**Automatic transfer switch for motorhomes, 120/240 V, 50 A**

**Who needs it, and why**
- Owners of large motorhomes with a shore cord and an onboard generator. Moving plugs by hand is slow and invites mistakes.
- The unit sits between both supplies and the breaker panel, and passes one at a time.

**What it must do**
- Change over two hot legs (50 A each) and the neutral (70 A), continuously, at 60 Hz. Earths stay joined.
- Prefer the generator once it has run steadily for 15 to 60 s. Return to shore power when it stops.
- Never join the supplies, even if a contact has welded. Leave at least 8.3 ms, a half cycle, between them.
- Pick up at 102 V, the standard 85 %.
- Withstand a 5 kA fault behind the supply's breaker.

**Where it lives**
- Dry cabinet, up to 40 °C, no fan. Road shocks of 2 g must not switch it.
- At most 230 wide, 340 high and 145 mm deep, screw heads included, cable clamps not. At most 4.5 kg.
- Fixed to a flat wall with No. 10 screws from the front.

**Connections**
- 6 AWG power cables through trade size 1-1/4 clamps (43.7 mm holes): supplies from below, load out at the top.
- Five earth wires, up to 4 AWG.

**Safety and service**
- IP20. Bare live metal at least 12.7 mm from any metal of the enclosure, as the safety standard asks.
- The switching works can be replaced with hand tools while the enclosure stays on the wall.

**Business**
- 20,000 a year, at a factory cost of 85 dollars or less.
- Our maker builds small switchgear. It has no paint line, and final assembly is by hand.

# The design

Sizes are in mm.

## What the brief comes down to
Three cases size the switch: 70 A through the neutral all day, a weak 102 V supply that must still close the contacts, and a welded contact on one supply while the other tries to connect.

## Keeping two supplies apart

1. **Two contactors that spring open, one per supply.** The alternative is one double-throw mechanism that rests on shore power. Its spring would have to hold three bridges at about 10 N each, 30 N in all. The generator's magnet would meet that load at full gap, where I estimate its pull at 9 N. With two contactors, each magnet starts against a light spring, and a dead supply drops out by itself.

2. **Side by side.** Each contactor is 67 wide and 87 high. Stacked, they take 174, which leaves about 67 at each end for bending cable even in a 340 high unit. Side by side at 85 pitch they leave about 90 at each end in a 300 high one. The pair sits 10 right of centre, because the timer board hangs on its left.

3. **A rocker between them.** Wiring alone can't see a welded contact. An anchor-shaped rocker hangs in the 18 gap between the contactors. The carrier that closes swings it under the other's foot, which stops that one after 2.3 of its 6.4 contact gap and leaves 4.1 open at each break. It lets go only when the first carrier is within 4.9 of rest, with its tips 1.5 apart.

4. **The free travel does the switching.** Shore coil current runs through a normally closed auxiliary contact in the generator contactor. This opens after 0.8 of travel, so at the 2.3 stop it stands 1.5 open at each break. The shore contactor drops, the rocker comes free, and the generator contactor closes.

5. **A small timer board.** It feeds the generator coil once the voltage has stayed above 100 V, give or take 1, for 20 s, or 45 s by a switch. It cuts the coil off below 90 V, so that a sag under load doesn't send the switch back to shore power.

## Carrying 70 A and breaking it

6. **Double-break copper bridges.** They need no flexible braid, and two gaps of 6.4 share the arc. Bridge ends of 8 x 2.5 give 20 mm², or 3.5 A/mm² at 70 A. The fixed contact narrows to 19.5 mm² beside its M3 screw; at its M5 hole the lug or ring on top shares the current. Tips are silver tin oxide, 7 across.

7. **A chamber for each pole.** Barriers 3 thick at the floor part the poles, and a steel U round each break draws the arc off the tips.

8. **Lugs beside the cover.** On top of it, their heads would reach 10 + 100 + 24 = 134. A 145 deep unit would then leave about 10 to the lid, short of 12.7. Beside it, they end at 107.5.

## Closing on a weak supply

9. **An E magnet with 8.5 stroke:** 6.4 of gap and 2.1 to compress the contact springs. The return spring gives about 7.5 N open, and the auxiliary spring takes off 1.2 N until its contact opens. From there, at 0.8, the load is 7.5 + 0.8 x 4.1 / 6.4 = 8 N. As the tips touch, the load is 11.6 + 3 x 6 = 30 N. I estimate the pull at 102 V as 9 N open and 38 N at the touch.

10. **Flux.** With 1,200 turns, 120 / (4.44 x 60 x 1,200) = 0.375 mWb. Over the 24 x 14 centre leg that is 1.1 T, which silicon steel carries.

## A box without paint

11. **Galvanised steel, 1 thick.** It needs no painting. The box, lid and end walls take about 0.25 m², or 2 kg; sheet of 1.5 would add 1 kg and break the mass limit.

12. **One end wall, used twice.** Supplies use the two lower holes and the load the upper right one. The installer closes the fourth hole with a bought blank, which costs less than a second die. The same cost aim gives two contactors from the same mouldings, which differ only in their load terminals, and two identical interlock shells.

13. **A lid with no hinge.** Two lanced hooks and one screw hold it. It comes off completely, so the installer has to put it down somewhere.

14. **A moulded plate under both contactors.** Four M4 screws, 85 x 123 apart, release the whole switch. The contactors' own screws enter from behind; straight into the box, the wall would cover them.

## How the pieces are made at 20,000 a year

- **Box, lid, end walls:** stamped, then folded where needed. One bend radius throughout, with reliefs at corners.
- **Base, housing, cover, bobbin, rocker:** moulded in flame-retardant glass-filled PBT, with draft and even walls.
- **Carrier, interlock shells:** moulded in glass-filled nylon. The rocker is polyester because it would jam at a friction of about 12.5 / 26 = 0.48, which nylon on nylon could reach.
- **Mounting plate:** moulded in PC-ABS, hollow and ribbed behind.
- **Magnet halves:** stamped sheets, stacked, with 0.15 left on the pole faces for grinding.
- **Contacts, bridges, tabs, clamp washers, arc cages:** die-stamped strip. Tips are pressed and sintered, and brazed on before any plastic is near.
- **Lugs:** sawn from an aluminium extrusion that already has the wire way, then drilled, tapped and tinned.
- **Earth bar:** sawn brass, drilled and tapped.
- **Small pieces:** coils wound on their bobbins, springs coiled from stainless wire, labels and cushions cut on steel-rule dies, board holder and tags moulded in nylon, armature keys blanked from stainless strip, the timer board etched and soldered.

**Bought:** screws, the other washers, inserts, rivets, weld and clinch nuts, ring terminals, heat-shrink sleeves and thermal fuses.

## Order of assembly

1. Braze the tips, stake the shading rings, wind the coils, crimp the jumpers.
2. Lay cushion, core and coil in each base.
3. Key the armature to its carrier and push the carrier through the housing from behind.
4. Drop in the captive terminal screws; fit contacts, bridges, springs and arc cages; snap on the cover; bolt on the supply lugs.
5. Stand the return spring on the bobbin. The housing's posts enter their sockets before the spring bears. Screw the halves together.
6. Join the contactors with the interlock between them; add the board holder, jumpers and load lugs.
7. Screw the pair to the plate; fit the board and control leads.
8. Weld the nuts into the box, rivet in the end walls, fix the earth bar, then screw in the plate.
9. Test, label and close.

## Check against the brief

| Target | Verdict |
|---|---|
| Two hots and neutral switched, earths joined | Met |
| 50 A and 70 A continuous, 40 °C, no fan | To be tested. About 15 W over 0.18 m², not counting the back on its wall, at 8 W/m²K warms the box 10 K |
| Generator first, after 15 to 60 s; back to shore | Not shown yet: 20 or 45 s is intended, but the model has the timer board bare. Its circuit is to be drawn and timed |
| Supplies never joined | Met by geometry: 4.1 open at each break with the other contactor closed, or welded, since a weld holds its carrier at 6.4, beyond the 4.9 of release. The strength under a blocked carrier's blows, about 160 N, is to be tested |
| Gap of 8.3 ms | To be tested; estimated at 10 ms or more |
| Pick-up at 102 V | To be tested; estimated 9 N against 6 N at rest. The load is 8 N at 0.8, where the pull is still to be worked out |
| 5 kA fault | Not met as drawn, and to be tested. The bridges may lift above about 4 kA peak, so this rests on the breaker, yet 5 kA peaks at 5 x 1.41 = 7.1 kA or, if the fault starts offset, higher. Each load hot needs a current-limiting fuse that passes less than 4 kA peak; its heat, room, mass and cost are to be worked out |
| 2 g shocks | To be tested. About 6 N on 0.2 kg of moving mass holds 3 g |
| 230 x 340 x 145 | Met: 205 x 300 x 130 with screw heads |
| 4.5 kg | Met as drawn: 3.9 kg. The fuses and timer parts still to be added may weigh 0.6 kg at most in all |
| Wall fixing | Met: four 6 holes in ears, outside the lid, for screws of 4.8 |
| Power cables | Met: four 43.7 holes, lugs for 10 to 4 AWG |
| Five earths | Met: six ways of 6.5, for wire of about 5.9 |
| 12.7 to earthed metal | Met at the power terminals: 15.3 from the outer lug to the side. To be checked on the board: its face is 24.4 from the side, so bare metal on it may stand 11.7 high at most |
| IP20 | Met with the lid shut, the back on a wall, and a clamp or blank in every cable hole: no gap left is wider than 5.5, against a test ball of 12.5 |
| Replaceable works | Met: four screws, once the cables are off |
| 20,000 a year, no paint, hand assembly | Met by the processes above |
| 85 dollars | Not costed. Repeated parts, bare galvanised sheet and the hingeless lid serve it |

**Weak spots.** The shore coil's leads have no fuse of their own, only the supply's breaker and the coil's thermal fuse. A short could set them alight, so the hot tap of each supply needs a slow fuse that can break 5 kA. That need is missed: the fuse's rating against the coil's inrush, its holder, its place near the tap and the new run of the leads are to be worked out. Fed from 90 V up, a generator coil might not pull in and would overheat, so the board waits for 100 V. The coil has still to be shown to close at 99 V, where I estimate 9 x (99 / 102)² = 8.5 N at rest against 6 N, which soon becomes 8 N, and to hold at 90 V. If it doesn't close, the thermal fuse is the last protection. The same goes for the shore coil on a weak supply, as no board guards it, and for a generator coil held back by a welded shore contact. That the fuse opens before the winding burns has to be tested. One screw is the lid's only lock, and without it the lid can slide off live terminals. This stays open: the lid needs a second screw, or the buyer's agreement, which isn't in yet.

The model that follows has neither the load fuses, the tap fuses nor the timer's circuit yet. Its release waits for them, for the costing, and for every test, check and decision still open above.

design.py (build123d, millimetres) builds the pieces and their assembly, and ends with product, the parts list, where each made piece names the folder of its shop programs. Part 1 of 2:

FILE: design.py
"""Automatic transfer switch for an RV, 120/240 V, 50 A: two interlocked contactors and a timer in a steel box."""
from math import asin, atan2, cos, hypot

from build123d import *

# Sizes lie in the frame of the box's back: x right, y up, z out of the wall. ON_WALL stands that frame upright.

# Box, end walls and lid
SHEET = 1  # also the inside radius of every bend
BEND = 2 * SHEET
BOX_W, BOX_H, BOX_D, OVER_EARS = 197, 272, 128.5, 300
LID_W, LID_H, LID_D, SHUT_D = 200, 275, 16, 130
END_Y = BOX_H / 2 - BEND  # inner face of an end wall
FLANGE_W, LIP_L, LIP_H, RELIEF = 20, 138, 16, 2
EAR_W, EAR_R, EAR_X, EAR_Y, FIX_D = 21, 3, 85, 143, 6
BACK_HOLES = [(-60, 98), (60, 98), (-19, -98), (39, -98), (60, -98), (10, -114)]
CONDUIT_D, CONDUITS = 43.7, [(-20, 84), (50, 84)]  # trade size 1-1/4
CORNER_X, CORNER_Z, RIVET_D, RIVET_HOLE = 88.5, 103, 3.2, 3.3  # a steel blind rivet in each corner
CATCH, CATCH_H, CATCH_SLOT, CATCH_Y, CATCH_Z = (14, 4), 2.5, (15, 5.5), 66, 118.5
LID_NOTCH = 4.5
COLLAR_H = 1.2  # drawn collar for the M4 lid screw
NUT_W, NUT_H, NUT_HOLE = 7, 3.5, 5  # square weld nut M4, DIN 928
LABEL, LABEL_T, LABEL_R, LABEL_IN_Y, LABEL_OUT_Y = (150, 84), 0.1, 4, 3, 9

# Earth bar
BAR_W, BAR_L, BAR_H, BAR_Y, BAR_Z = 9.5, 76, 20, -86, 82.5
BAR_WAYS = [10 * i for i in range(-3, 4)]
BAR_WIRE_D, BAR_WIRE_Z, BAR_FIX_Z = 6.5, 12, 4.5  # for 14 to 4 AWG
PEEL_D, PEEL_HOLE = 5, 5.1
SHELF, SHELF_YS = (12, 5), (-68, -122)

# Mounting plate
DRAFT, WALL, RIB = 0.5, 2.5, 1.5
PLATE_W, PLATE_L, PLATE_H, PLATE_AT = 148, 176, 9, (10, 3)
NOTCH_W, NOTCH_L, NOTCH_XS = 31, 14, (-39.5, 44.5)
TROUGH, TROUGH_Y, TROUGH_Z, LAND_W = (140, 14), 61.5, 7, 10
EJECTOR_D, EJECTOR_XS, EJECTOR_Y = 5, (-66, -20, 20, 66), 84
SPACING = 85  # of the contactors and of the plate's screws

# Contactor: outside, from the underside of its base
BODY_W, BODY_L, DECK_L, TOP_Z = 67, 58, 87, 93
POLE_XS, POLE_W, TERMINAL_Y = (-11, 6, 23), 14, 31
BARRIER_XS, SIDE_X = [(a + b) / 2 for a, b in zip(POLE_XS, POLE_XS[1:])], POLE_XS[2] + POLE_W / 2
AUX_X, AUX_W, AUX_SCREW_Y, COIL_SCREW_Y = -26, 8, 24.5, 37.5
AUX_BARRIER_X = (AUX_X + AUX_W / 2 + POLE_XS[0] - POLE_W / 2) / 2
COVER_L, CROWN_L, CROWN_Z, WEB, WEB_Z = 43, 30, 100, (2.4, 3), 97
EYE, EYES = (4.5, 4.5), [(AUX_X, 10.5), (AUX_X, -10.5), (26.5, 10.5)]
GUIDE, GUIDE_XS, GUIDE_Y, GUIDE_Z = (4.5, 13), (-2, 14), -12.5, 101
TAG, TAG_T, TAG_AT, TAG_Z, PEG_D = (27, 10), 1.5, (7, 15.5), 102, 3

# Contactor: inside
PLAY, SLIP = 0.3, 0.2
SPLIT_Z, FLOOR_Z, LEDGE_T = 36.5, 66, 3
DECK_Z = FLOOR_Z + WALL
POSTS, POST_D, POST_Z, SOCKET_Z = [(-2.5, 37.5), (-2.5, -37.5)], 8, 48, 60
FEET, PILOT_D, SCREW_HOLE, M3_HOLE, INSERT_L = [(22, 20), (-22, -20)], 2.9, 3.8, 3.2, 4
HOOK_W, HOOK_T, HOOK_X, HOOK_Z, HOOK_LEAD, BARB = 9, 1.2, 31.5, 82, 3, 0.7
HOOK_WINDOW = (HOOK_W + 2 * PLAY, 4)
HOOK_WINDOW_Z = HOOK_Z + BARB - 0.1 - HOOK_WINDOW[1] / 2
PEGS = [(POLE_XS[1] - 3, 13), (POLE_XS[1] + 3, 13)]
GAP, WIPE, AUX_WIPE, FREE = 6.4, 2.1, 0.8, 2.3  # FREE: what the interlock lets the second carrier move
STROKE = GAP + WIPE

# Magnet
STACK, CORE_L, TONGUE, WINDOW = 24, 50, 14, 11
CORE_Z, COIL_Z, FACE_Z, YOKE_Z, FOOT_Z, AIR_GAP = 4.5, 12.5, 25, 55, 62, 0.2
CUSHION_T = 3  # squeezed by a third under the core
RING_T, RING_TOOTH, RING_SINK, RING_STAKE = 1.2, 3.8, 2.5, (6, 0.5)
RING_EYE = (STACK + PLAY, RING_TOOTH + SLIP)
RING_Y = (CORE_L - RING_TOOTH) / 2
KEY_W, KEY_T, KEY_Z, KEY_BARB, KEY_SLIT, CHEEK = 5, 1, 58, 0.5, (24, 1.6), 3
KEY_GRIP = STACK / 2 + CHEEK + PLAY  # from its middle to the head and to the barbs
CRADLE_L, TENON = 32, 1
BOBBIN, BOBBIN_T, TUBE, TUBE_R, LEG_ROOM, COIL_BUILD = (44, 33.5), 1.5, (29, 19), 1, 1.2, 7
HOLD, HOLD_X = (15, 2), 24.5  # ribs that keep bobbin and core down, and guide the carrier's foot
STRAP_W, STRAP_T, STRAP_PAD = 5, 1, (8, 9)
FUSE_W, FUSE_T, FUSE_Y, FUSE_Z = 6.2, 2.5, -5, 24.5
BLADE_W, BLADE_T, BLADE_L, DETENT_D, DETENT_L = 4.8, 0.8, 7, 1.4, 3.3  # quick-connect tab 4.8 x 0.8, IEC 61210

# Contacts, arc cages and springs (outside, wire, fitted length)
COPPER, STRIP_W, STRIP_FROM, STRIP_SCREW_Y, TIP_D, TIP_H, TIP_Y = 2.5, 11, 6, 21, 7, 1.5, 10
BRIDGE = dict(waist=9, ears=10.5, end=8, length=28, t=COPPER, pip=4, pip_h=0.6)  # 20 mm2 at least, for the 70 A neutral
AUX_BRIDGE = dict(waist=3.2, ears=4.8, end=3.6, length=27, t=0.8, pip=1.6, pip_h=0.3)
EAR_L, LIFT = 2.2, 7.5
AUX_STRIP_W, AUX_TIP_D, AUX_TIP_H, AUX_TIP_Y, AUX_RISE_Y, AUX_Z = 5, 3, 0.8, 11, 17.5, 80
CARRIER_T, CARRIER_Z = 11, 99.5
WAY_Y, WAY_TO, WAY_W = (CARRIER_T + PLAY) / 2, 9.5, 11.8  # ribs that guide each column of the carrier
CAGE_W, CAGE_H, CAGE_Y, CAGE_Z = POLE_W - PLAY, 13, 16.8, 73
CAGE_L, SHOULDER_Y = CAGE_Y - WAY_TO - SLIP, CAGE_Y + SLIP
RETURN_SPRING, CONTACT_SPRING, AUX_SPRING = (34, 1.5, YOKE_Z - SPLIT_Z), (6, 0.7, 13.5), (3, 0.3, 8)
STRIP_Z = DECK_Z + COPPER
BRIDGE_Z = STRIP_Z + 2 * TIP_H + GAP
AUX_BRIDGE_Z = AUX_Z - 2 * AUX_TIP_H
AUX_SEAT_Z = AUX_BRIDGE_Z - AUX_BRIDGE["t"] - AUX_SPRING[2]

# Terminals
LUG_W, LUG_L, LUG_H = POLE_W - 2 * PLAY, 14, 24
LUG_THREAD, LUG_PITCH, LUG_DRILL, LUG_SCREW_L, DOG_D, DOG_L = 11.11, 1.27, 9.9, 12.7, 7.5, 5.6  # 7/16-20 UNF x 1/2, full dog point
LUG_WAY, LUG_BED, LUG_DRILL_Z, LUG_TAP_Z = (8, 6.5), 10, 10.5, 12.5  # for 10 to 4 AWG
FOOT_DRILL, FOOT_DRILL_Z, FOOT_TAP_Z = 4.2, 8.8, 7.5  # blind M5 under the wire's bed
M5_HOLE, CLINCH_HOLE, WELL_D, WELL_Z, BOSS_Z, KEYHOLE = 5.3, 6.4, 11.4, 64.2, 62.7, (4.5, 4.5)
KEYHOLE_Y = (BODY_L + KEYHOLE[1]) / 2
CLAMP, CLAMP_T = (12.5, 11), 1.5
PALM_W, PALM_T, BARREL_D, BARREL_Z, BARREL_FROM, BARREL_TO, SLEEVE_TO, JUMPER_D, NEUTRAL_D = 12, 2, 7.5, 4, 10, 24, 28, 6.4, 7.2
LOCK3, CONICAL, TOOTHED, WAVE = (3, 6.2, 0.8), (5, 11, 1.2), (4, 8, 0.5), (4, 9, 0.5)  # washers: thread, outside, thickness

# Interlock
LOCK_W, LOCK_L, LOCK_H, LOCK_WALL, LOCK_STEP = SPACING - BODY_W, 64, 90, 2, (27, 0.5)
PORT, ROCKER_ARM, ROCKER_DROP, ROCKER_W, NOSE_R, HUB_R, TRUNNION_D = (10, 12), 12.5, 26, 4, 1.5, 3.5, 4
ROOT_R = 4  # between the rocker's shank and its arms, which take the blow of a blocked carrier
NOSE_REACH, NOSE_ANGLE = hypot(ROCKER_ARM, ROCKER_DROP), atan2(ROCKER_ARM, ROCKER_DROP)
SWING = NOSE_ANGLE - asin((SPACING / 2 - SIDE_X + PLAY - NOSE_R) / NOSE_REACH)  # until one nose lies on the side of a carrier
ROCKER_Z = round(FOOT_Z - FREE - NOSE_R + NOSE_REACH * cos(NOSE_ANGLE + SWING), 1)
PORT_Z = ROCKER_Z - ROCKER_DROP - 1

# Timer board and its holder: x down, y out of the wall, z off the contactor's side
BOARD, BOARD_T, BOARD_Y, BOARD_Z, SOCKET_PEG = (56, 60), 1.6, 54, 5.5, (21.8, 18.9)
BOARD_HOLE_D, BOARD_HOLES = 3.2, [(-14.5, 26), (24, 6), (24, -26), (-24, -26)]
CLIP_W, CLIP_X, CLIP_Z, HOLDER_T = 7, 18, 11, 1.5
KEEPER_H, KEEPER_LIP = 5, 2.5

O = [(0, 0)]
ON_WALL = Location((0, 0, OVER_EARS / 2), (90, 0, 0))
PLATE_SCREWS = [(sx * SPACING / 2, sy * TROUGH_Y) for sx in (-1, 1) for sy in (-1, 1)]
CORNERS = [(-CORNER_X, CORNER_Z), (CORNER_X, CORNER_Z)]
NUTS = [(PLATE_AT[0] + x, PLATE_AT[1] + y) for x, y in PLATE_SCREWS]


def both_ends(xs, y):
    return [(x, s * y) for x in xs for s in (-1, 1)]


def pad(spots, size, start, end, draft=0, r=0, on=Plane.XY, mode=Mode.ADD):
    """Sketches a circle (one size) or a rectangle (two sizes) at each spot, and extrudes it from start to end."""
    with BuildSketch(on.offset(start), mode=Mode.PRIVATE) as outline, Locations(*spots):
        if not isinstance(size, tuple):
            Circle(size / 2)
        elif r:
            RectangleRounded(*size, r)
        else:
            Rectangle(*size)
    extrude(outline.sketch, end - start, taper=draft, mode=mode)


def cut(*sizes, **options):
    pad(*sizes, mode=Mode.SUBTRACT, **options)


def flange(at, out, up, length, height):
    """Folds the sheet up at the edge whose middle, on the outer face, is at."""
    with BuildSketch(Plane(at, x_dir=out, z_dir=Vector(out).cross(Vector(up))), mode=Mode.PRIVATE) as section:
        with Locations((0, BEND)):
            Circle(BEND)
            Circle(SHEET, mode=Mode.SUBTRACT)
            Rectangle(BEND, BEND, align=(Align.MIN, Align.MAX), mode=Mode.INTERSECT)
        with Locations((SHEET, BEND)):
            Rectangle(SHEET, height - BEND, align=Align.MIN)
    extrude(section.sketch, length / 2, both=True)


def make_box():
    side, flat = BOX_W / 2, BOX_W / 2 - BEND
    with BuildPart() as box:
        pad(O, (2 * flat, 2 * END_Y), 0, SHEET)
        pad([(-EAR_X, 0), (EAR_X, 0)], (EAR_W, OVER_EARS), 0, SHEET, r=EAR_R)
        cut(both_ends([0], END_Y), (LIP_L, 2 * BEND), 0, SHEET)
        cut(both_ends([-(LIP_L + RELIEF) / 2, (LIP_L + RELIEF) / 2], END_Y), (RELIEF, 2 * (BEND + SHEET)), 0, SHEET)
        cut(BACK_HOLES + both_ends([-EAR_X, EAR_X], EAR_Y), FIX_D, 0, SHEET)
        cut(NUTS, NUT_HOLE, 0, SHEET)
        for s in (-1, 1):
            flange((0, s * (END_Y - BEND), 0), (0, s, 0), (0, 0, 1), LIP_L, LIP_H)
            flange((s * flat, 0, 0), (s, 0, 0), (0, 0, 1), 2 * END_Y, BOX_D)
            for e in (-1, 1):
                flange((s * side, e * END_Y, (BOX_D + BEND + SHEET) / 2), (0, e, 0), (-s, 0, 0), BOX_D - BEND - SHEET, FLANGE_W)
            pad([(0, CATCH_Z)], 4 + SHEET, s * side, s * (side - SHEET - COLLAR_H), on=Plane.YZ)
        cut([(0, CATCH_Z)], 4, -side, side, on=Plane.YZ)  # the lid goes on either way round
        cut([(-CATCH_Y, CATCH_Z), (CATCH_Y, CATCH_Z)], CATCH_SLOT, -side, side, r=0.5, on=Plane.YZ)
        cut(CORNERS, RIVET_HOLE, -BOX_H, BOX_H, on=Plane.XZ)
        # Two lanced shelves and two holes for the earth bar
        cut([(y, BAR_Z - (SHEET + SHELF[1]) / 2) for y in SHELF_YS], SHELF, -side, SHEET - side, on=Plane.YZ)
        pad([(y, BAR_Z - SHEET / 2) for y in SHELF_YS], (SHELF[0], SHEET), SHEET / 2 - side, SHEET / 2 + SHELF[1] - side, on=Plane.YZ)
        cut([(BAR_Y, BAR_Z + BAR_FIX_Z)], PEEL_HOLE, -side, SHEET - side, on=Plane.YZ)
        cut([(BAR_Y + BAR_WAYS[0], BAR_Z + BAR_FIX_Z)], LID_NOTCH, -side, SHEET - side, on=Plane.YZ)
    return box.part


def make_end_wall():
    with BuildPart() as wall:
        pad([(0, (BOX_D + SHEET) / 2)], (BOX_W - 2 * BEND, BOX_D - SHEET), 0, SHEET, r=SHEET)
        cut(CONDUITS, CONDUIT_D, 0, SHEET)
        cut(CORNERS, RIVET_HOLE, 0, SHEET)
    return wall.part


def make_lid():
    side, level, half = LID_W / 2, SHUT_D - CATCH_Z, CATCH[0] / 2
    flat_w, flat_h = LID_W - 2 * BEND, LID_H - 2 * BEND
    with BuildPart() as lid:
        pad(O, (flat_w, flat_h), 0, SHEET)
        cut(both_ends([-flat_w / 2, flat_w / 2], flat_h / 2), (SHEET, SHEET), 0, SHEET)
        for s in (-1, 1):
            flange((s * flat_w / 2, 0, 0), (s, 0, 0), (0, 0, 1), flat_h - SHEET, LID_D)
            flange((0, s * flat_h / 2, 0), (0, s, 0), (0, 0, 1), flat_w - SHEET, LID_D)
        cut([(-CATCH_Y, level), (CATCH_Y, level)], CATCH, side - SHEET, side, on=Plane.YZ)
        with BuildSketch(Plane.XY.offset(level)), Locations((side, -CATCH_Y), (side, CATCH_Y)):  # bridges that hook into the box
            arch = [(0, -half), (-CATCH_H, CATCH_H - half), (-CATCH_H, half - CATCH_H), (0, half)]
            Polygon(*arch, *[(x - SHEET, y * (1 + 0.4 * SHEET / abs(y))) for x, y in arch[::-1]], align=None)
        extrude(amount=CATCH[1] / 2, both=True)
        with BuildSketch(Plane.YZ.offset(-side)), Locations((0, LID_D)):  # notch for the lid screw
            SlotCenterToCenter(2 * (LID_D - level), LID_NOTCH, rotation=90)
        extrude(amount=SHEET, mode=Mode.SUBTRACT)
    return lid.part


def make_label():
    with BuildPart() as label:
        pad(O, LABEL, 0, LABEL_T, r=LABEL_R)
    return label.part


def make_earth_bar():
    with BuildPart() as bar:
        pad(O, (BAR_W, BAR_L), 0, BAR_H)
        cut([(y, BAR_WIRE_Z) for y in BAR_WAYS], BAR_WIRE_D, -BAR_W, BAR_W, on=Plane.YZ)
        cut([(0, y) for y in BAR_WAYS], 5, BAR_WIRE_Z, BAR_H)
        cut([(0, BAR_FIX_Z)], PEEL_HOLE, -BAR_W, BAR_W, on=Plane.YZ)
        cut([(BAR_WAYS[0], BAR_FIX_Z)], 4, -BAR_W, BAR_W, on=Plane.YZ)
    return bar.part


def make_plate():
    inner_w, inner_l = PLATE_W - 2 * WALL, 2 * (TROUGH_Y - WALL) - TROUGH[1]
    end_x = (TROUGH[0] + SPACING + LAND_W) / 4
    with BuildPart() as plate:
        with BuildSketch() as outline:
            RectangleRounded(PLATE_W, PLATE_L, 1)
            with Locations(*[(s * x, s * PLATE_L / 2) for x in NOTCH_XS for s in (-1, 1)]):
                Rectangle(NOTCH_W, 2 * NOTCH_L, mode=Mode.SUBTRACT)
        extrude(amount=PLATE_H, taper=2 * DRAFT)
        with BuildSketch():  # hollow and ribbed from behind
            offset(outline.sketch, -WALL, kind=Kind.INTERSECTION)
        extrude(amount=PLATE_H - WALL, taper=2 * DRAFT, mode=Mode.SUBTRACT)
        pad(both_ends([0], TROUGH_Y), (inner_w + WALL, TROUGH[1] + 3 * WALL), PLATE_H - WALL, TROUGH_Z - WALL, 2 * DRAFT)
        pad([(i * inner_w / 4, 0) for i in (-1, 0, 1)], (RIB, inner_l + WALL), PLATE_H - WALL, 0, DRAFT)
        pad(O, (inner_w + WALL, RIB), PLATE_H - WALL, 0, DRAFT)
        pad(PLATE_SCREWS, 10, TROUGH_Z - WALL, NUT_H, 2 * DRAFT)
        for xs, width in (([0], SPACING - LAND_W), ([-end_x, end_x], TROUGH[0] - 2 * end_x)):  # the screws sit on lands between these
            cut(both_ends(xs, TROUGH_Y), (width, TROUGH[1]), PLATE_H, TROUGH_Z, 2 * DRAFT, r=3)
        cut(both_ends(EJECTOR_XS, EJECTOR_Y), EJECTOR_D, PLATE_H, PLATE_H - SLIP)
        cut(PLATE_SCREWS, 5, 0, PLATE_H, DRAFT)
        cut([(s * SPACING / 2 + x, y) for s in (-1, 1) for x, y in FEET], SCREW_HOLE, 0, PLATE_H)
    return plate.part


def make_base():
    with BuildPart() as base:
        pad(O, (BODY_W, BODY_L), SPLIT_Z - LEDGE_T, 0, DRAFT, r=2)
        pad(O, (BODY_W, DECK_L), SPLIT_Z - LEDGE_T, SPLIT_Z, DRAFT, r=2)
        cut(O, (BODY_W - 2 * WALL, BODY_L - 2 * WALL), SPLIT_Z, WALL, DRAFT, r=1)
        cut(O, (STACK + 6, CORE_L + 4.5), SPLIT_Z, COIL_Z, DRAFT)  # room for the shading rings
        pad(O, (STACK + 4, CORE_L + 4), WALL, COIL_Z - 3, DRAFT)  # seat of the core
        cut(O, (STACK + PLAY, CORE_L + PLAY), WALL, COIL_Z, -DRAFT)
        pad(FEET, 8, WALL, COIL_Z - 2, DRAFT)
        cut(FEET, PILOT_D, COIL_Z - 2, 0, DRAFT)
        pad(POSTS, 11, SPLIT_Z, SOCKET_Z, DRAFT)  # these lead the housing's posts in before the spring bears, and seat its screws
        cut(POSTS, POST_D - 0.1, POST_Z, SOCKET_Z, -DRAFT)
        cut(POSTS, 7.4, SPLIT_Z - LEDGE_T, POST_Z - WALL, DRAFT)
        cut(POSTS, SCREW_HOLE, POST_Z - WALL, POST_Z)
        cut([(x, KEYHOLE_Y) for x in POLE_XS], KEYHOLE, SPLIT_Z - LEDGE_T, SPLIT_Z)
        # Beds of the coil's two terminals
        cut([(AUX_X, 0)], (STRAP_W + PLAY, 2 * COIL_SCREW_Y), SPLIT_Z - STRAP_T, SPLIT_Z)
        cut(both_ends([AUX_X], COIL_SCREW_Y), tuple(s + PLAY for s in STRAP_PAD), SPLIT_Z - STRAP_T, SPLIT_Z, r=1)
        pad(both_ends([AUX_X], COIL_SCREW_Y), 8, SPLIT_Z - LEDGE_T, SPLIT_Z - STRAP_T - INSERT_L - WALL, DRAFT)
        cut(both_ends([AUX_X], COIL_SCREW_Y), 4, SPLIT_Z - STRAP_T, SPLIT_Z - STRAP_T - INSERT_L - 1, DRAFT)
        cut([(POLE_XS[2], -BODY_L / 2)], (BLADE_W + PLAY, 4 * WALL), SPLIT_Z - BLADE_T, SPLIT_Z)
        cut([(POLE_XS[2], -DECK_L / 2)], (POLE_W - 2, DECK_L - BODY_L), SPLIT_Z - LEDGE_T, SPLIT_Z, -DRAFT)
    return base.part


def make_housing():
    terminals, aux_terminals = both_ends(POLE_XS, TERMINAL_Y), both_ends([AUX_X], AUX_SCREW_Y)
    walls = [x + s * POLE_W / 2 for x in POLE_XS for s in (-1, 1)]
    with BuildPart() as housing:
        pad(O, (BODY_W, BODY_L), FLOOR_Z, SPLIT_Z, DRAFT, r=2)
        pad(O, (BODY_W, DECK_L), FLOOR_Z, TOP_Z, DRAFT, r=1)
        cut(O, (BODY_W - 2 * WALL, BODY_L - 2 * WALL), SPLIT_Z, FLOOR_Z, DRAFT, r=1)
        for xs, width in ((POLE_XS, POLE_W), ([AUX_X], AUX_W)):  # a chamber for each pole
            cut([(x, 0) for x in xs], (width, DECK_L + 2), DECK_Z, TOP_Z, -DRAFT)
            cut([(x, 0) for x in xs], (width, 2 * WAY_Y), FLOOR_Z, DECK_Z)
        # Rails and ribs guide the carrier over its whole stroke
        pad([(POLE_XS[1] + s * (POLE_W + 1) / 2, 0) for s in (-1, 1)], (1, 2), DECK_Z, TOP_Z)
        pad(both_ends(walls, (WAY_Y + WAY_TO) / 2), (POLE_W - WAY_W, WAY_TO - WAY_Y), DECK_Z, TOP_Z, DRAFT)
        pad(both_ends([-HOLD_X, HOLD_X], WAY_Y + HOLD[1] / 2), HOLD, FLOOR_Z, SPLIT_Z, DRAFT)
        pad([(x, 0) for x in (*BARRIER_XS, AUX_BARRIER_X)], WEB, TOP_Z, WEB_Z, DRAFT)
        # Ledges locate the fixed contacts and carry the arc cages; fins lengthen the way from lug to lug
        pad(both_ends(walls, (WAY_Y + 1 + CAGE_Y) / 2), (POLE_W - STRIP_W - PLAY, CAGE_Y - WAY_Y - 1), DECK_Z, CAGE_Z, DRAFT)
        pad(both_ends(BARRIER_XS, (DECK_L + COVER_L) / 4), (WALL, (DECK_L - COVER_L - 1) / 2), TOP_Z, CROWN_Z, DRAFT)
        cut(both_ends([AUX_X], DECK_L / 2), (AUX_W, DECK_L - BODY_L - 2), FLOOR_Z, DECK_Z)  # way to the coil screws
        # A well keeps each lug's screw captive, and a hex key reaches it from behind
        pad(terminals, POLE_W, FLOOR_Z, BOSS_Z, DRAFT)
        pad(both_ends(POLE_XS, STRIP_SCREW_Y), 8, FLOOR_Z, BOSS_Z, DRAFT)
        cut(terminals, WELL_D, WELL_Z, DECK_Z, -DRAFT)
        cut(both_ends(POLE_XS, KEYHOLE_Y), KEYHOLE, BOSS_Z, WELL_Z)
        pad(aux_terminals, (11, 8), FLOOR_Z, BOSS_Z, DRAFT)
        cut(aux_terminals + both_ends(POLE_XS, STRIP_SCREW_Y), 4, DECK_Z, DECK_Z - INSERT_L - 0.5, DRAFT)
        pad(POSTS, POST_D, FLOOR_Z, POST_Z, DRAFT)
        cut(POSTS, PILOT_D, POST_Z, FLOOR_Z, DRAFT)
        # Side windows for the interlock and the board holder; the cover's hooks lie in grooves outside the chambers
        cut([(-BODY_W / 2, 0), (BODY_W / 2, 0)], (BODY_W - 2 * HOOK_X + SLIP, HOOK_W + 1), HOOK_Z, TOP_Z, -DRAFT)
        for s in (-1, 1):
            for z, size in ((PORT_Z, PORT), (HOOK_WINDOW_Z, HOOK_WINDOW)):
                cut([(0, z)], size, s * SIDE_X, s * BODY_W / 2, -DRAFT, on=Plane.YZ)
        cut(both_ends([-BODY_W / 2], CLIP_X), (3 * WALL, CLIP_W + PLAY), SPLIT_Z, SPLIT_Z + KEEPER_H, DRAFT)
    return housing.part


def make_cover():
    plinth, pocket_y = [(TAG_AT[0], TAG_AT[1] - 2.5)], EYES[0][1]
    lips = both_ends([x + s * (POLE_W - RIB) / 2 for x in POLE_XS for s in (-1, 1)], SHOULDER_Y + 0.5 - CAGE_L / 2)
    hook = [(0.1, TOP_Z - HOOK_Z), (0, BARB), (-BARB, 0), (-BARB, -0.4), (SLIP, -HOOK_LEAD),
            (HOOK_T - 0.1, -HOOK_LEAD), (HOOK_T + 0.1, TOP_Z - HOOK_Z)]
    with BuildPart() as cover:
        with BuildSketch(Plane.XZ):  # two hooks; their barbs hold at 45 degrees, so that a screwdriver lifts the cover
            with Locations((HOOK_X, HOOK_Z)):
                Polygon(*hook, align=None)
            mirror(about=Plane.YZ)
        extrude(amount=HOOK_W, both=True)
        pad(O, (BODY_W, HOOK_W), TOP_Z, FLOOR_Z, DRAFT, mode=Mode.INTERSECT)
        pad(O, (BODY_W - PLAY, COVER_L), TOP_Z, TOP_Z + WALL, DRAFT, r=1)
        pad(O, (BODY_W - 1, CROWN_L), TOP_Z + WALL, CROWN_Z, 4 * DRAFT, r=1)
        pad([(x, GUIDE_Y) for x in GUIDE_XS], GUIDE, TOP_Z + WALL, GUIDE_Z, 2 * DRAFT)
        pad(plinth, (24, 14), TOP_Z + WALL, TAG_Z, 2 * DRAFT)
        cut([(POLE_XS[1], GUIDE_Y)], (GUIDE_XS[1] - GUIDE_XS[0] - GUIDE[0], GUIDE[1] + 2), TOP_Z + WALL, GUIDE_Z, -2 * DRAFT)
        cut(O, (2 * SIDE_X + 2, CARRIER_T + 1.5), TOP_Z, TAG_Z, 3)  # the carrier's slot flares inward as a lead-in
        cut([(1 - HOOK_X, 0), (HOOK_X - 1, 0)], (2.2, HOOK_W), TOP_Z, CROWN_Z, -DRAFT)
        cut(EYES, EYE, CROWN_Z, TOP_Z + 2, DRAFT)
        # Cored over each chamber alone, so that it closes on the barriers
        cut(both_ends(POLE_XS[:1], pocket_y) + [(POLE_XS[2], -pocket_y)], (10, 5), TOP_Z, CROWN_Z - 2, 2 * DRAFT)
        cut([(POLE_XS[2] - 3, pocket_y)], (4, 5), TOP_Z, CROWN_Z - 2, 2 * DRAFT)
        cut(both_ends([AUX_BARRIER_X], pocket_y), (2, 5), TOP_Z, CROWN_Z - 2, 2 * DRAFT)
        cut([(POLE_XS[1], pocket_y + 2)], (10.8, 8.5), TOP_Z, TAG_Z - WALL, 2 * DRAFT)
        cut([(x, TAG_AT[1] - 0.5) for x in BARRIER_XS], (WALL, 7.5), TAG_Z, TOP_Z + WALL, 2 * DRAFT)
        cut(PEGS, PEG_D, TAG_Z - WALL, TAG_Z)
        # End walls stop short of the contacts to leave a vent; lips lap the barriers and keep the arc cages down
        pad(both_ends(POLE_XS, SHOULDER_Y + RIB / 2), (POLE_W - 0.1, RIB), TOP_Z, CAGE_Z + 1, DRAFT)
        pad(both_ends([AUX_X], COVER_L / 2 - 1), (AUX_W - PLAY, RIB), TOP_Z, STRIP_Z, DRAFT)
        pad(lips, (RIB, CAGE_L), TOP_Z, CAGE_Z + CAGE_H + 0.1, DRAFT)
    return cover.part


def make_tag(staked=True):
    pegs, peg_d, head_h = [(x - TAG_AT[0], y - TAG_AT[1]) for x, y in PEGS], PEG_D - SLIP, 0.8
    with BuildPart() as tag:
        pad(O, TAG, 0, TAG_T, 2 * DRAFT, r=0.6)
        pad(pegs, peg_d, -WALL, 0)
        if staked:  # heads under the cover
            pad(pegs, 1.5 * peg_d, -WALL - head_h, -WALL)
        else:
            pad(pegs, peg_d, -WALL - 1.5 ** 2 * head_h, -WALL)
    return tag.part


def make_carrier():
    roof, step, aux_step = BRIDGE_Z + COPPER + CONTACT_SPRING[2], BRIDGE_Z + LIFT - 0.5, AUX_BRIDGE_Z - 2
    cheek_x = (STACK + CHEEK + PLAY) / 2

    def bars(xs, width, low, high, mode=Mode.ADD, length=CARRIER_T):
        for s in (-1, 1):
            draft = DRAFT if mode == Mode.ADD else -DRAFT
            pad([(x, (low + high) / 2) for x in xs], (width, high - low), 0, s * length / 2, draft, on=Plane.XZ, mode=mode)

    with BuildPart() as carrier:
        bars([0], 2 * (SIDE_X - PLAY), FOOT_Z, FLOOR_Z)
        bars(POLE_XS, POLE_W - 2 * PLAY, FOOT_Z, CARRIER_Z)
        bars(POLE_XS[1:2], POLE_W - PLAY, FOOT_Z, CARRIER_Z)  # the middle column guides
        bars([AUX_X], AUX_W - 2 * PLAY, FOOT_Z, CARRIER_Z)
        bars([POLE_XS[1] - 4.5, POLE_XS[1] + 4.5], WALL, CARRIER_Z - 1, TAG_Z)  # rails for an add-on block
        bars([AUX_X + 1.5], WALL, CARRIER_Z - 1, CARRIER_Z + 1)
        bars([-cheek_x, cheek_x], CHEEK, KEY_Z - 3, FLOOR_Z)
        # The armature lies against a cradle, and two tenons enter its notch
        bars([0], STACK - 2, FOOT_Z, FOOT_Z + WALL, length=CRADLE_L)
        bars([-STACK / 3, STACK / 3], WALL, FOOT_Z - TENON, FOOT_Z + 1)
        # A bridge passes the wide part of its window and then embraces the narrow part; its spring bars the way back
        bars(POLE_XS, BRIDGE["waist"] + PLAY, BRIDGE_Z, roof, Mode.SUBTRACT)
        bars(POLE_XS, BRIDGE["ears"] + PLAY, step, roof, Mode.SUBTRACT)
        bars([AUX_X], AUX_BRIDGE["waist"] + PLAY, AUX_SEAT_Z, AUX_BRIDGE_Z + AUX_WIPE, Mode.SUBTRACT)
        bars([AUX_X], AUX_BRIDGE["ears"] + PLAY, AUX_SEAT_Z, aux_step, Mode.SUBTRACT)
        for s in (-1, 1):  # cored from both faces down to a web
            cut([(x, (FLOOR_Z + BRIDGE_Z - WALL) / 2) for x in POLE_XS], (9, BRIDGE_Z - WALL - FLOOR_Z), s, s * CARRIER_T / 2, -DRAFT, on=Plane.XZ)
            cut([(AUX_X, (FOOT_Z + AUX_SEAT_Z) / 2)], (4, AUX_SEAT_Z - FOOT_Z - 4), s, s * CARRIER_T / 2, -DRAFT, on=Plane.XZ)
            cut([(AUX_X, (AUX_Z + CARRIER_Z) / 2)], (4, CARRIER_Z - AUX_Z - 4), s, s * CARRIER_T / 2, -DRAFT, on=Plane.XZ)
        pad([(x, 0) for x in POLE_XS], BRIDGE["pip"], roof - 1, roof + 1)
        pad([(AUX_X, 0)], 2, AUX_SEAT_Z - 1, AUX_SEAT_Z + 0.8)
        cut([(0, KEY_Z)], (KEY_W + SLIP, KEY_T + SLIP), -STACK, STACK, on=Plane.YZ)
    return carrier.part


def make_core(stock=0):
    with BuildPart() as core:
        pad(O, (STACK, CORE_L), CORE_Z, FACE_Z + stock)
        cut(both_ends([0], (TONGUE + WINDOW) / 2), (STACK, WINDOW), COIL_Z, SPLIT_Z)
        cut(O, (STACK, TONGUE), FACE_Z - AIR_GAP, SPLIT_Z)  # the gap keeps the magnet from sticking
        cut(both_ends([0], RING_Y - (RING_TOOTH + RING_T + PLAY) / 2), (STACK, RING_T + PLAY), FACE_Z - RING_SINK, SPLIT_Z)
        cut(both_ends([0], CORE_L / 2), (STACK, 2 * RING_STAKE[1] - SLIP), FACE_Z - RING_SINK, FACE_Z - RING_SINK + RING_T)
    return core.part


def make_armature(stock=0):
    with BuildPart() as armature:
        pad(O, (STACK, CORE_L), FACE_Z + STROKE - stock, FOOT_Z)
        cut(both_ends([0], (TONGUE + WINDOW) / 2), (STACK, WINDOW), FACE_Z, YOKE_Z)
        cut(O, (STACK, CARRIER_T + SLIP), FOOT_Z - TENON - SLIP, FOOT_Z)
        cut([(0, KEY_Z)], (KEY_W + 2 * KEY_BARB + SLIP, KEY_T + SLIP), -STACK, STACK, on=Plane.YZ)
    return armature.part


def make_key():
    """A headed strip whose slit end springs open behind the far cheek."""
    w, tip_x = KEY_W / 2, -KEY_GRIP - 3
    with BuildPart() as key:
        with BuildSketch():
            side = [(KEY_GRIP, w), (-KEY_GRIP, w), (-KEY_GRIP, w + KEY_BARB), (tip_x, w - PLAY)]
            Polygon(*side, *[(x, -y) for x, y in side[::-1]], align=None)
            with Locations((tip_x, 0)):
                SlotOverall(2 * KEY_SLIT[0], KEY_SLIT[1], mode=Mode.SUBTRACT)
        extrude(amount=KEY_T)
        pad([(KEY_GRIP + 1, 0)], (2, KEY_W + 3), 0, KEY_T, r=0.5)
    return key.part


def make_shading_ring(staked=True):
    with BuildPart() as ring:
        pad(O, tuple(s + 2 * RING_T for s in RING_EYE), 0, RING_T, r=RING_T)
        cut(O, RING_EYE, 0, RING_T)
        if staked:  # the outer bar is driven into a notch in the pole
            pad([(0, (RING_EYE[1] - RING_STAKE[1]) / 2)], RING_STAKE, 0, RING_T)
            cut([(0, (RING_EYE[1] - RING_STAKE[1]) / 2 + RING_T)], RING_STAKE, 0, RING_T)
    return ring.part


def make_cushion():
    with BuildPart() as cushion:
        pad(O, (STACK - 1, CORE_L - 1), 0, CUSHION_T, r=1)
    return cushion.part


def make_bobbin():
    middle = (COIL_Z + SPLIT_Z) / 2
    with BuildPart() as bobbin:
        for s in (-1, 1):
            pad([(0, middle)], (TUBE[1], SPLIT_Z - COIL_Z - BOBBIN_T), 0, s * TUBE[0] / 2, DRAFT, on=Plane.YZ)
        fillet([e for e in bobbin.edges().filter_by(Axis.Z) if abs(e.center().X) > 1], TUBE_R)
        for s in (-1, 1):
            pad([(0, COIL_Z + BOBBIN_T / 2), (0, SPLIT_Z - BOBBIN_T / 2)], (BOBBIN[1], BOBBIN_T), 0, s * BOBBIN[0] / 2, DRAFT, on=Plane.YZ)
            pad([(-12, SPLIT_Z + 0.5), (12, SPLIT_Z + 0.5)], (RIB, 2), 0, s * 8, DRAFT, on=Plane.YZ)  # ribs centre the spring
        for room, end in ((PLAY, COIL_Z), (2 * LEG_ROOM, SPLIT_Z)):  # the bore fits the core and stands clear of the armature
            cut(O, (STACK + room, TONGUE + room), FACE_Z - 1, end, -DRAFT)
    return bobbin.part


def make_coil():
    with BuildPart() as coil:
        pad(O, tuple(s + 2 * COIL_BUILD for s in TUBE), COIL_Z + BOBBIN_T, SPLIT_Z - BOBBIN_T, r=COIL_BUILD + TUBE_R)
        cut(O, TUBE, COIL_Z, SPLIT_Z, r=TUBE_R)
    return coil.part


def make_coil_strap():
    with BuildPart() as strap:
        pad(O, (STRAP_W, 2 * COIL_SCREW_Y), 0, STRAP_T)
        pad(both_ends([0], COIL_SCREW_Y), STRAP_PAD, 0, STRAP_T, r=1)
        cut(both_ends([0], COIL_SCREW_Y), M3_HOLE, 0, STRAP_T)
    return strap.part


def make_coil_tab():
    """A blade outside the base's wall, a solder tag inside, and a shoulder on each face of the wall."""
    with BuildPart() as tab:
        pad([(0, -BLADE_L / 2)], (BLADE_W, BLADE_L + WALL + 4), 0, BLADE_T, r=0.8)
        pad(both_ends([0], (WALL + PLAY) / 2 + 1), (BLADE_W + 3, 2), 0, BLADE_T, r=0.5)
        cut([(0, DETENT_L - BLADE_L - WALL / 2 - 2)], DETENT_D, 0, BLADE_T)
    return tab.part


def make_tap_tab():
    with BuildPart() as tab:
        pad(O, (LUG_W, LUG_L), 0, BLADE_T, r=1)
        pad([(0, LUG_L / 2)], (BLADE_W, 2 * BLADE_L), 0, BLADE_T, r=0.8)
        cut([(0, LUG_L / 2 + BLADE_L - DETENT_L)], DETENT_D, 0, BLADE_T)
        cut(O, M5_HOLE, 0, BLADE_T)
    return tab.part


def make_fixed_contact():
    with BuildPart() as contact:
        for width, start in ((LUG_W, SHOULDER_Y - TERMINAL_Y), (STRIP_W, STRIP_FROM - TERMINAL_Y)):
            pad([(0, (start + LUG_L / 2) / 2)], (width, LUG_L / 2 - start), 0, COPPER, r=0.8)
        cut(O, CLINCH_HOLE, 0, COPPER)
        cut([(0, STRIP_SCREW_Y - TERMINAL_Y)], M3_HOLE, 0, COPPER)
    return contact.part


def make_bridge(waist, ears, end, length, t, pip, pip_h):
    neck = CARRIER_T + 2 * PLAY
    with BuildPart() as bridge:
        pad(O, (waist, neck), 0, t)
        pad(both_ends([0], (neck + EAR_L) / 2), (ears, EAR_L), 0, t, r=PLAY)
        pad(both_ends([0], (length + neck) / 4), (end, (length - neck) / 2), 0, t, r=end / 4)
        pad(O, pip, t, t + pip_h)  # a half-sheared pip seats the spring
        cut(O, pip, 0, pip_h)
    return bridge.part


def make_arc_cage():
    """A steel U round one break: it draws the arc off the tips, splits and cools it, and shields the walls."""
    with BuildPart() as cage:
        pad(O, (CAGE_W - 2 * BEND, CAGE_H), 0, SHEET)
        for s in (-1, 1):
            flange((s * (CAGE_W / 2 - BEND), 0, 0), (s, 0, 0), (0, 0, 1), CAGE_H, CAGE_L)
    return cage.part


def make_aux_contact():
    rise, foot = AUX_Z - DECK_Z, AUX_SCREW_Y - AUX_RISE_Y
    with BuildPart() as contact:
        pad(O, (AUX_W - 2 * PLAY, AUX_W), 0, SHEET, r=1)
        pad([(0, -foot / 2)], (AUX_STRIP_W, foot), 0, SHEET)
        flange((0, -foot, 0), (0, -1, 0), (0, 0, 1), AUX_STRIP_W, rise - SHEET)
        flange((0, -foot - SHEET, rise - SHEET), (0, 0, 1), (0, -1, 0), AUX_STRIP_W, AUX_RISE_Y - SHEET - AUX_TIP_Y + AUX_STRIP_W / 2)
        cut(O, M3_HOLE, 0, SHEET)
    return contact.part


def make_tip(d, h):
    with BuildPart() as tip:  # the main tips have a back of fine silver for the braze
        pad(O, d, 0, h)
    return tip.part


def make_spring(outer, wire, length):
    with BuildPart() as spring:
        pad(O, outer, 0, length)
        cut(O, outer - 2 * wire, 0, length)
    return spring.part


def make_lug():
    """The set screw's dog fills the wire way and presses the strands on a solid bed."""
    with BuildPart() as lug:
        pad([(0, LUG_H / 2)], (LUG_W, LUG_H), -LUG_L / 2, LUG_L / 2, r=0.5, on=Plane.XZ)
        cut([(0, LUG_BED + LUG_WAY[1] / 2)], LUG_WAY, -LUG_L, LUG_L, r=0.4, on=Plane.XZ)
        cut(O, LUG_DRILL, LUG_DRILL_Z, LUG_H)
        cut(O, LUG_THREAD, LUG_TAP_Z, LUG_H)
        cut(O, FOOT_DRILL, 0, FOOT_DRILL_Z)
        cut(O, 5, 0, FOOT_TAP_Z)
    return lug.part


def make_clamp_washer():
    with BuildPart() as washer:
        pad(O, CLAMP, 0, CLAMP_T, r=1)
        cut(O, M5_HOLE, 0, CLAMP_T)
    return washer.part


def make_interlock_shell():
    """One of two like halves; z = 0 is their seam, and the rocker's axis is x."""
    half, top, port_y, peg_x = LOCK_W / 2, LOCK_H - ROCKER_Z, PORT_Z - ROCKER_Z, LOCK_L / 2 - 8
    middle, slot = [(0, top - LOCK_H / 2)], ROCKER_W + PLAY
    with BuildPart() as shell:
        pad(middle, (LOCK_L, LOCK_H), 0, half, DRAFT, r=2)
        cut(middle, (LOCK_L - 2 * LOCK_WALL, LOCK_H - 2 * LOCK_WALL), 0, half - LOCK_WALL, DRAFT, r=1)
        cut([(0, top)], (LOCK_STEP[0], 2 * LOCK_STEP[1]), 0, half, -DRAFT)
        pad([(s * (slot + WALL) / 2, 0) for s in (-1, 1)], (WALL, 2 * top - 3), half - LOCK_WALL, 0, DRAFT)
        cut(O, TRUNNION_D + SLIP, -PORT[0], PORT[0], on=Plane.YZ)
        pad([(0, port_y)], tuple(s - SLIP for s in PORT), half, half + WALL, DRAFT)  # spigot in the contactor's window
        cut([(0, port_y)], (slot + 1.5, PORT[1] - 3), 0, half + WALL, DRAFT)
        pad([(-peg_x, port_y), (peg_x, port_y)], 2 * PEG_D, half - LOCK_WALL, 0, DRAFT)
        pad([(peg_x, port_y)], PEG_D - SLIP, -PEG_D, 0)
        cut([(-peg_x, port_y)], PEG_D, 0, half - LOCK_WALL)
        cut([(peg_x, port_y)], PEG_D, half, LOCK_WALL, DRAFT)
    return shell.part


def make_rocker():
    """An anchor. The carrier that closes swings it under the other's foot, and holds it there until its own tips have parted."""
    with BuildPart() as rocker:
        with BuildSketch(Plane.XY.offset(-ROCKER_W / 2)) as outline:
            side = [(HUB_R, -ROCKER_DROP - 5), (ROCKER_ARM, -ROCKER_DROP - 1), (ROCKER_ARM, 1 - ROCKER_DROP), (HUB_R, 2 - ROCKER_DROP), (HUB_R, HUB_R)]
            Polygon(*side, *[(-x, y) for x, y in side[::-1]], align=None)
            fillet(outline.vertices().group_by(Axis.Y)[-2], ROOT_R)
            with Locations((-ROCKER_ARM, -ROCKER_DROP), (ROCKER_ARM, -ROCKER_DROP)):
                Circle(NOSE_R)
        extrude(amount=ROCKER_W)
        pad(O, TRUNNION_D, -PORT[0] / 2, PORT[0] / 2)
    return rocker.part


def make_board_holder():
    neck, top, clip_xs = SPLIT_Z + KEEPER_H - BOARD_Y, BOARD_Z + BOARD_T, (-CLIP_X, CLIP_X)
    edge, port_edge = BOARD[1] / 2, PORT_Z - PORT[1] / 2 - BOARD_Y
    with BuildPart() as holder:
        with BuildSketch(*[Plane.YZ.offset(x) for x in clip_xs]), Locations((edge, 0)):  # clips over the board's edges
            Polygon((0.2, HOLDER_T), (1.5, HOLDER_T), (1.3, CLIP_Z), (0.5, CLIP_Z), (-0.6, top + 0.6),
                    (-0.6, top + SLIP), (0.1, top + SLIP), align=None)
        extrude(amount=CLIP_W / 2, both=True)
        pad([(x, edge) for x in clip_xs], (CLIP_W, CLIP_W), HOLDER_T, CLIP_Z, 2 * DRAFT, mode=Mode.INTERSECT)
        mirror(about=Plane.XZ)
        pad(O, (BOARD[0], BOARD[1] + 4), 0, HOLDER_T, r=1)
        cut(both_ends(clip_xs, edge - 0.8), (CLIP_W, 2), 0, HOLDER_T)
        pad(BOARD_HOLES, 5, HOLDER_T, BOARD_Z, 2 * DRAFT)
        pad(BOARD_HOLES, BOARD_HOLE_D - PLAY, BOARD_Z, top)
        cut(BOARD_HOLES, 2.4, 0, BOARD_Z - HOLDER_T, 2 * DRAFT)
        # Two keepers slide in behind the housing's wall until a ramp clicks into its side window
        cut([(x, neck + KEEPER_LIP / 2) for x in clip_xs], (CLIP_W, KEEPER_LIP), 0, HOLDER_T)
        pad([(x, neck - 1) for x in clip_xs], (CLIP_W, 2), -WALL - 0.1, 0)
        pad([(x, neck - 1 + KEEPER_LIP / 2) for x in clip_xs], (CLIP_W, 2 + KEEPER_LIP), -WALL - 0.1, -WALL - HOLDER_T, DRAFT)
        with BuildSketch(Plane.YZ), Locations((port_edge, 0)):
            Polygon((0, 0), (0, -BARB), (3, 0), align=None)
        extrude(amount=CLIP_W / 2, both=True)
    return holder.part


def make_board():
    with BuildPart() as board:
        pad(O, BOARD, 0, BOARD_T)
        cut(BOARD_HOLES, BOARD_HOLE_D, 0, BOARD_T)
        cut([SOCKET_PEG], PEG_D, 0, BOARD_T)
    return board.part


def make_screw(d, length, head_d, head_h, flange_d=0):
    with BuildPart() as screw:
        pad(O, head_d, 0, head_h)
        fillet(screw.edges().sort_by(Axis.Z)[-1], head_h / 2)
        pad(O, d, -length, 0)
        if flange_d:
            pad(O, flange_d, 0, 1)
        for arm in ((d, d / 4), (d / 4, d)):
            cut(O, arm, head_h / 3, head_h)
    return screw.part


def make_button_screw(length):
    with BuildPart() as screw:
        pad(O, 9.5, 0, 2.75)
        fillet(screw.edges().sort_by(Axis.Z)[-1], 2.4)
        pad(O, 5, -length, 0)
        with BuildSketch(Plane.XY.offset(2.75)):
            RegularPolygon(3 / 2, 6, major_radius=False)
        extrude(amount=-2, mode=Mode.SUBTRACT)
    return screw.part


def make_lug_screw():
    with BuildPart() as screw:
        pad(O, LUG_THREAD, DOG_L - LUG_SCREW_L, 0)
        chamfer(screw.edges().filter_by(GeomType.CIRCLE), 0.8)
        pad(O, DOG_D, -LUG_SCREW_L, 0)
        with BuildSketch():
            RegularPolygon(5.6 / 2, 6, major_radius=False)
        extrude(amount=-5, mode=Mode.SUBTRACT)
    return screw.part


def make_clinch_nut():
    with BuildPart() as nut:
        pad(O, 8.7, 0, 2)
        pad(O, CLINCH_HOLE, -0.9, 0)
        cut(O, 5, -0.9, 2)
    return nut.part


def make_blind_rivet():
    grip = 2 * SHEET
    with BuildPart() as rivet:  # as set, with the stump of its mandrel
        pad(O, 1.45 * RIVET_D, -grip - RIVET_D, -grip)
        fillet(rivet.edges().sort_by(Axis.Z)[0], 0.6)
        pad(O, RIVET_D, -grip - 1.4 * RIVET_D, 0)
        pad(O, 6.7, 0, 1.2)
        fillet(rivet.edges().sort_by(Axis.Z)[-1], 1)
        cut(O, 2, 0.4, 1.2)
    return rivet.part


def make_insert(d, length):
    with BuildPart() as insert:
        pad(O, d + 1, -length, 0)  # the size of its hole; the knurl that stands beyond it is left off
        cut(O, d, -length, 0)
    return insert.part


def make_washer(d, outer, t, split=False):
    with BuildPart() as washer:  # pressed flat and without teeth
        pad(O, outer, 0, t)
        cut(O, d + PLAY, 0, t)
        if split:
            cut([(outer / 2, 0)], (outer, PLAY), 0, t)
    return washer.part


def make_weld_nut():
    with BuildPart() as nut:
        pad(O, (NUT_W, NUT_W), 0, NUT_H)
        cut(O, 4, 0, NUT_H)
    return nut.part


def make_thermal_fuse():
    with BuildPart() as fuse:
        pad(O, (FUSE_W, FUSE_W), 0, FUSE_T, r=0.5)
    return fuse.part


def make_peel_rivet():
    r, grip = PEEL_D / 2, SHEET + BAR_W
    with BuildPart() as rivet:
        with BuildSketch(Plane.XZ):  # the split end opens into a star
            Polygon((0, -grip), (0, -grip - 4), (6, -grip - 6), (7.5, -grip - 4), (r + 1.5, -grip), align=None)
        revolve(axis=Axis.Z)
        with BuildSketch(Plane.XY.offset(-grip)), PolarLocations(7.5, 6):
            RegularPolygon(3.6, 3, rotation=180)
        extrude(amount=-6, mode=Mode.SUBTRACT)
        pad(O, PEEL_D, -grip, 0)
        pad(O, 18, 0, 3.5)
        fillet(rivet.edges().sort_by(Axis.Z)[-1], 3)
        cut(O, 3.5, 1, 3.5)
    return rivet.part


def make_jumper_ring():
    with BuildPart() as ring:  # the barrel is drawn solid, with the crimped wire in it
        pad(O, PALM_W, 0, PALM_T)
        pad([(0, BARREL_FROM / 2 + 1)], (BARREL_D - 1, BARREL_FROM), 0, PALM_T)
        pad([(0, BARREL_Z)], BARREL_D, -BARREL_FROM, -BARREL_TO, on=Plane.XZ)
        cut(O, M5_HOLE, 0, PALM_T)
    return ring.part

def make_sleeve(wire_d):
    axis = [(0, BARREL_Z)]
    with BuildPart() as sleeve:
        pad(axis, BARREL_D + 1, -BARREL_FROM - 1, -BARREL_TO, on=Plane.XZ)
        pad(axis, BARREL_D + 1, -BARREL_TO, -SLEEVE_TO, 4, on=Plane.XZ)
        cut(axis, BARREL_D + 0.05, 0, -BARREL_TO, on=Plane.XZ)
        cut(axis, wire_d + 0.1, 0, -SLEEVE_TO, on=Plane.XZ)
    return sleeve.part


if __name__ == "__main__":
    end_wall, label, base, housing, cover, tag = make_end_wall(), make_label(), make_base(), make_housing(), make_cover(), make_tag()
    carrier, core, armature, key, shading_ring = make_carrier(), make_core(), make_armature(), make_key(), make_shading_ring()
    cushion, bobbin, coil, coil_strap, coil_tab = make_cushion(), make_bobbin(), make_coil(), make_coil_strap(), make_coil_tab()
    fixed_contact, bridge, tip = make_fixed_contact(), make_bridge(**BRIDGE), make_tip(TIP_D, TIP_H)
    aux_contact, aux_bridge, aux_tip = make_aux_contact(), make_bridge(**AUX_BRIDGE), make_tip(AUX_TIP_D, AUX_TIP_H)
    return_spring, contact_spring, aux_spring = (make_spring(*s) for s in (RETURN_SPRING, CONTACT_SPRING, AUX_SPRING))
    lug, lug_screw, tap_tab, clamp_washer = make_lug(), make_lug_screw(), make_tap_tab(), make_clamp_washer()
    shell, jumper_ring, arc_cage = make_interlock_shell(), make_jumper_ring(), make_arc_cage()
    black_sleeve, red_sleeve = make_sleeve(JUMPER_D), make_sleeve(NEUTRAL_D)
    insert, clinch_nut, weld_nut, thermal_fuse = make_insert(3, INSERT_L), make_clinch_nut(), make_weld_nut(), make_thermal_fuse()
    m3x6, m4x10, m5x10 = make_screw(3, 6, 5.6, 2.4), make_screw(4, 10, 8, 3.1), make_screw(5, 10, 9.5, 3.7)
    earth_screw, supply_screw, load_screw = make_screw(5, 12, 8.5, 3.3), make_button_screw(10), make_button_screw(12)
    lock3, conical, toothed, wave = make_washer(*LOCK3, split=True), make_washer(*CONICAL), make_washer(*TOOTHED), make_washer(*WAVE)
    tapping_screw, corner_rivet = make_screw(3.5, 13, 6.6, 2.9), make_blind_rivet()

    flip, left, right = Rot(180, 0, 0), Rot(0, -90, 0), Rot(0, 90, 0)
    lid_at = ON_WALL * Pos(-LID_W, 0, SHUT_D - 2 * LID_D)
    bar_at = ON_WALL * Pos(SHEET + (BAR_W - BOX_W) / 2, BAR_Y, BAR_Z)
    plate_at = ON_WALL * Pos(*PLATE_AT, SHEET)
    gen, shore = units = [plate_at * Pos(s * SPACING / 2, 0, PLATE_H) for s in (-1, 1)]
    pivot_at = plate_at * Pos(0, 0, PLATE_H + ROCKER_Z)
    sideways = Plane((0, 0, 0), x_dir=(0, -1, 0), z_dir=(-1, 0, 0)).location
    holder_at = gen * Pos(-BODY_W / 2, 0, BOARD_Y) * sideways
    poles = [u * Pos(x, 0, 0) for u in units for x in POLE_XS]
    aux_poles = [u * Pos(AUX_X, 0, 0) for u in units]
    aux_ends = [p * Rot(0, 0, turn) for p in aux_poles for turn in (180, 0)]
    # Terminals, y outward: 0-2 generator in, 3-5 generator out, 6-8 shore in, 9-11 load
    terminals = [u * Pos(x, 0, STRIP_Z) * Rot(0, 0, turn) * Pos(0, TERMINAL_Y) for u in units for turn in (180, 0) for x in POLE_XS]
    tapped, ringed, clamped, lugged = [0, 1, 6, 7], [3, 4, 5, 9, 10, 11], [3, 4, 5], [0, 1, 2, 6, 7, 8, 9, 10, 11]
    black_ends, red_ends = [3, 5, 9, 11], [4, 10]
    seats = [t * Pos(0, 0, BLADE_T * (i in tapped) + PALM_T * (i in ringed)) for i, t in enumerate(terminals)]
    # Faces under the screws' washers
    undersides = [t * Pos(0, 0, -COPPER) * flip for t in terminals]
    terminal_faces = [seats[i] * Pos(0, 0, CLAMP_T) if i in clamped else under for i, under in enumerate(undersides)]
    aux_faces = [e * Pos(0, AUX_SCREW_Y, DECK_Z + SHEET) for e in aux_ends]
    coil_faces = [e * Pos(0, COIL_SCREW_Y, SPLIT_Z) for e in aux_ends]
    lid_face, bond_face = ON_WALL * Pos(LID_W / 2, 0, CATCH_Z) * right, bar_at * Pos(-BAR_W / 2 - SHEET, BAR_WAYS[0], BAR_FIX_Z) * left
    coil_x = TUBE[0] / 2 + COIL_BUILD

    assembly = Compound(children=[
        ON_WALL * make_box(),  # Box-1
        *[ON_WALL * Pos(0, y, 0) * Rot(90, 0, 0) * end_wall for y in (-END_Y, END_Y + SHEET)],  # End wall
        *[ON_WALL * Pos(x, s * BOX_H / 2, z) * Rot(-90 * s, 0, 0) * corner_rivet for s in (-1, 1) for x, z in CORNERS],  # Corner rivet
        lid_at * make_lid(),  # Lid-1
        lid_at * Pos(0, LABEL_IN_Y, SHEET) * label,  # Label-1
        lid_at * Pos(0, LABEL_OUT_Y, -LABEL_T) * label,  # Label-2
        lid_face * make_screw(4, 8, 7.5, 3.1, flange_d=10),  # Lid screw-1
        bond_face * toothed,  # Bonding washer-1
        bar_at * make_earth_bar(),  # Earth bar-1
        *[bar_at * Pos(0, y, BAR_H + 3) * earth_screw for y in BAR_WAYS if y],  # Earth screw
        bond_face * Pos(0, 0, TOOTHED[2]) * m4x10,  # Bonding screw-1
        bar_at * Pos(-BAR_W / 2 - SHEET, 0, BAR_FIX_Z) * left * make_peel_rivet(),  # Peel rivet-1
        plate_at * make_plate(),  # Plate-1
        *[plate_at * Pos(x, y) * weld_nut for x, y in PLATE_SCREWS],  # Weld nut
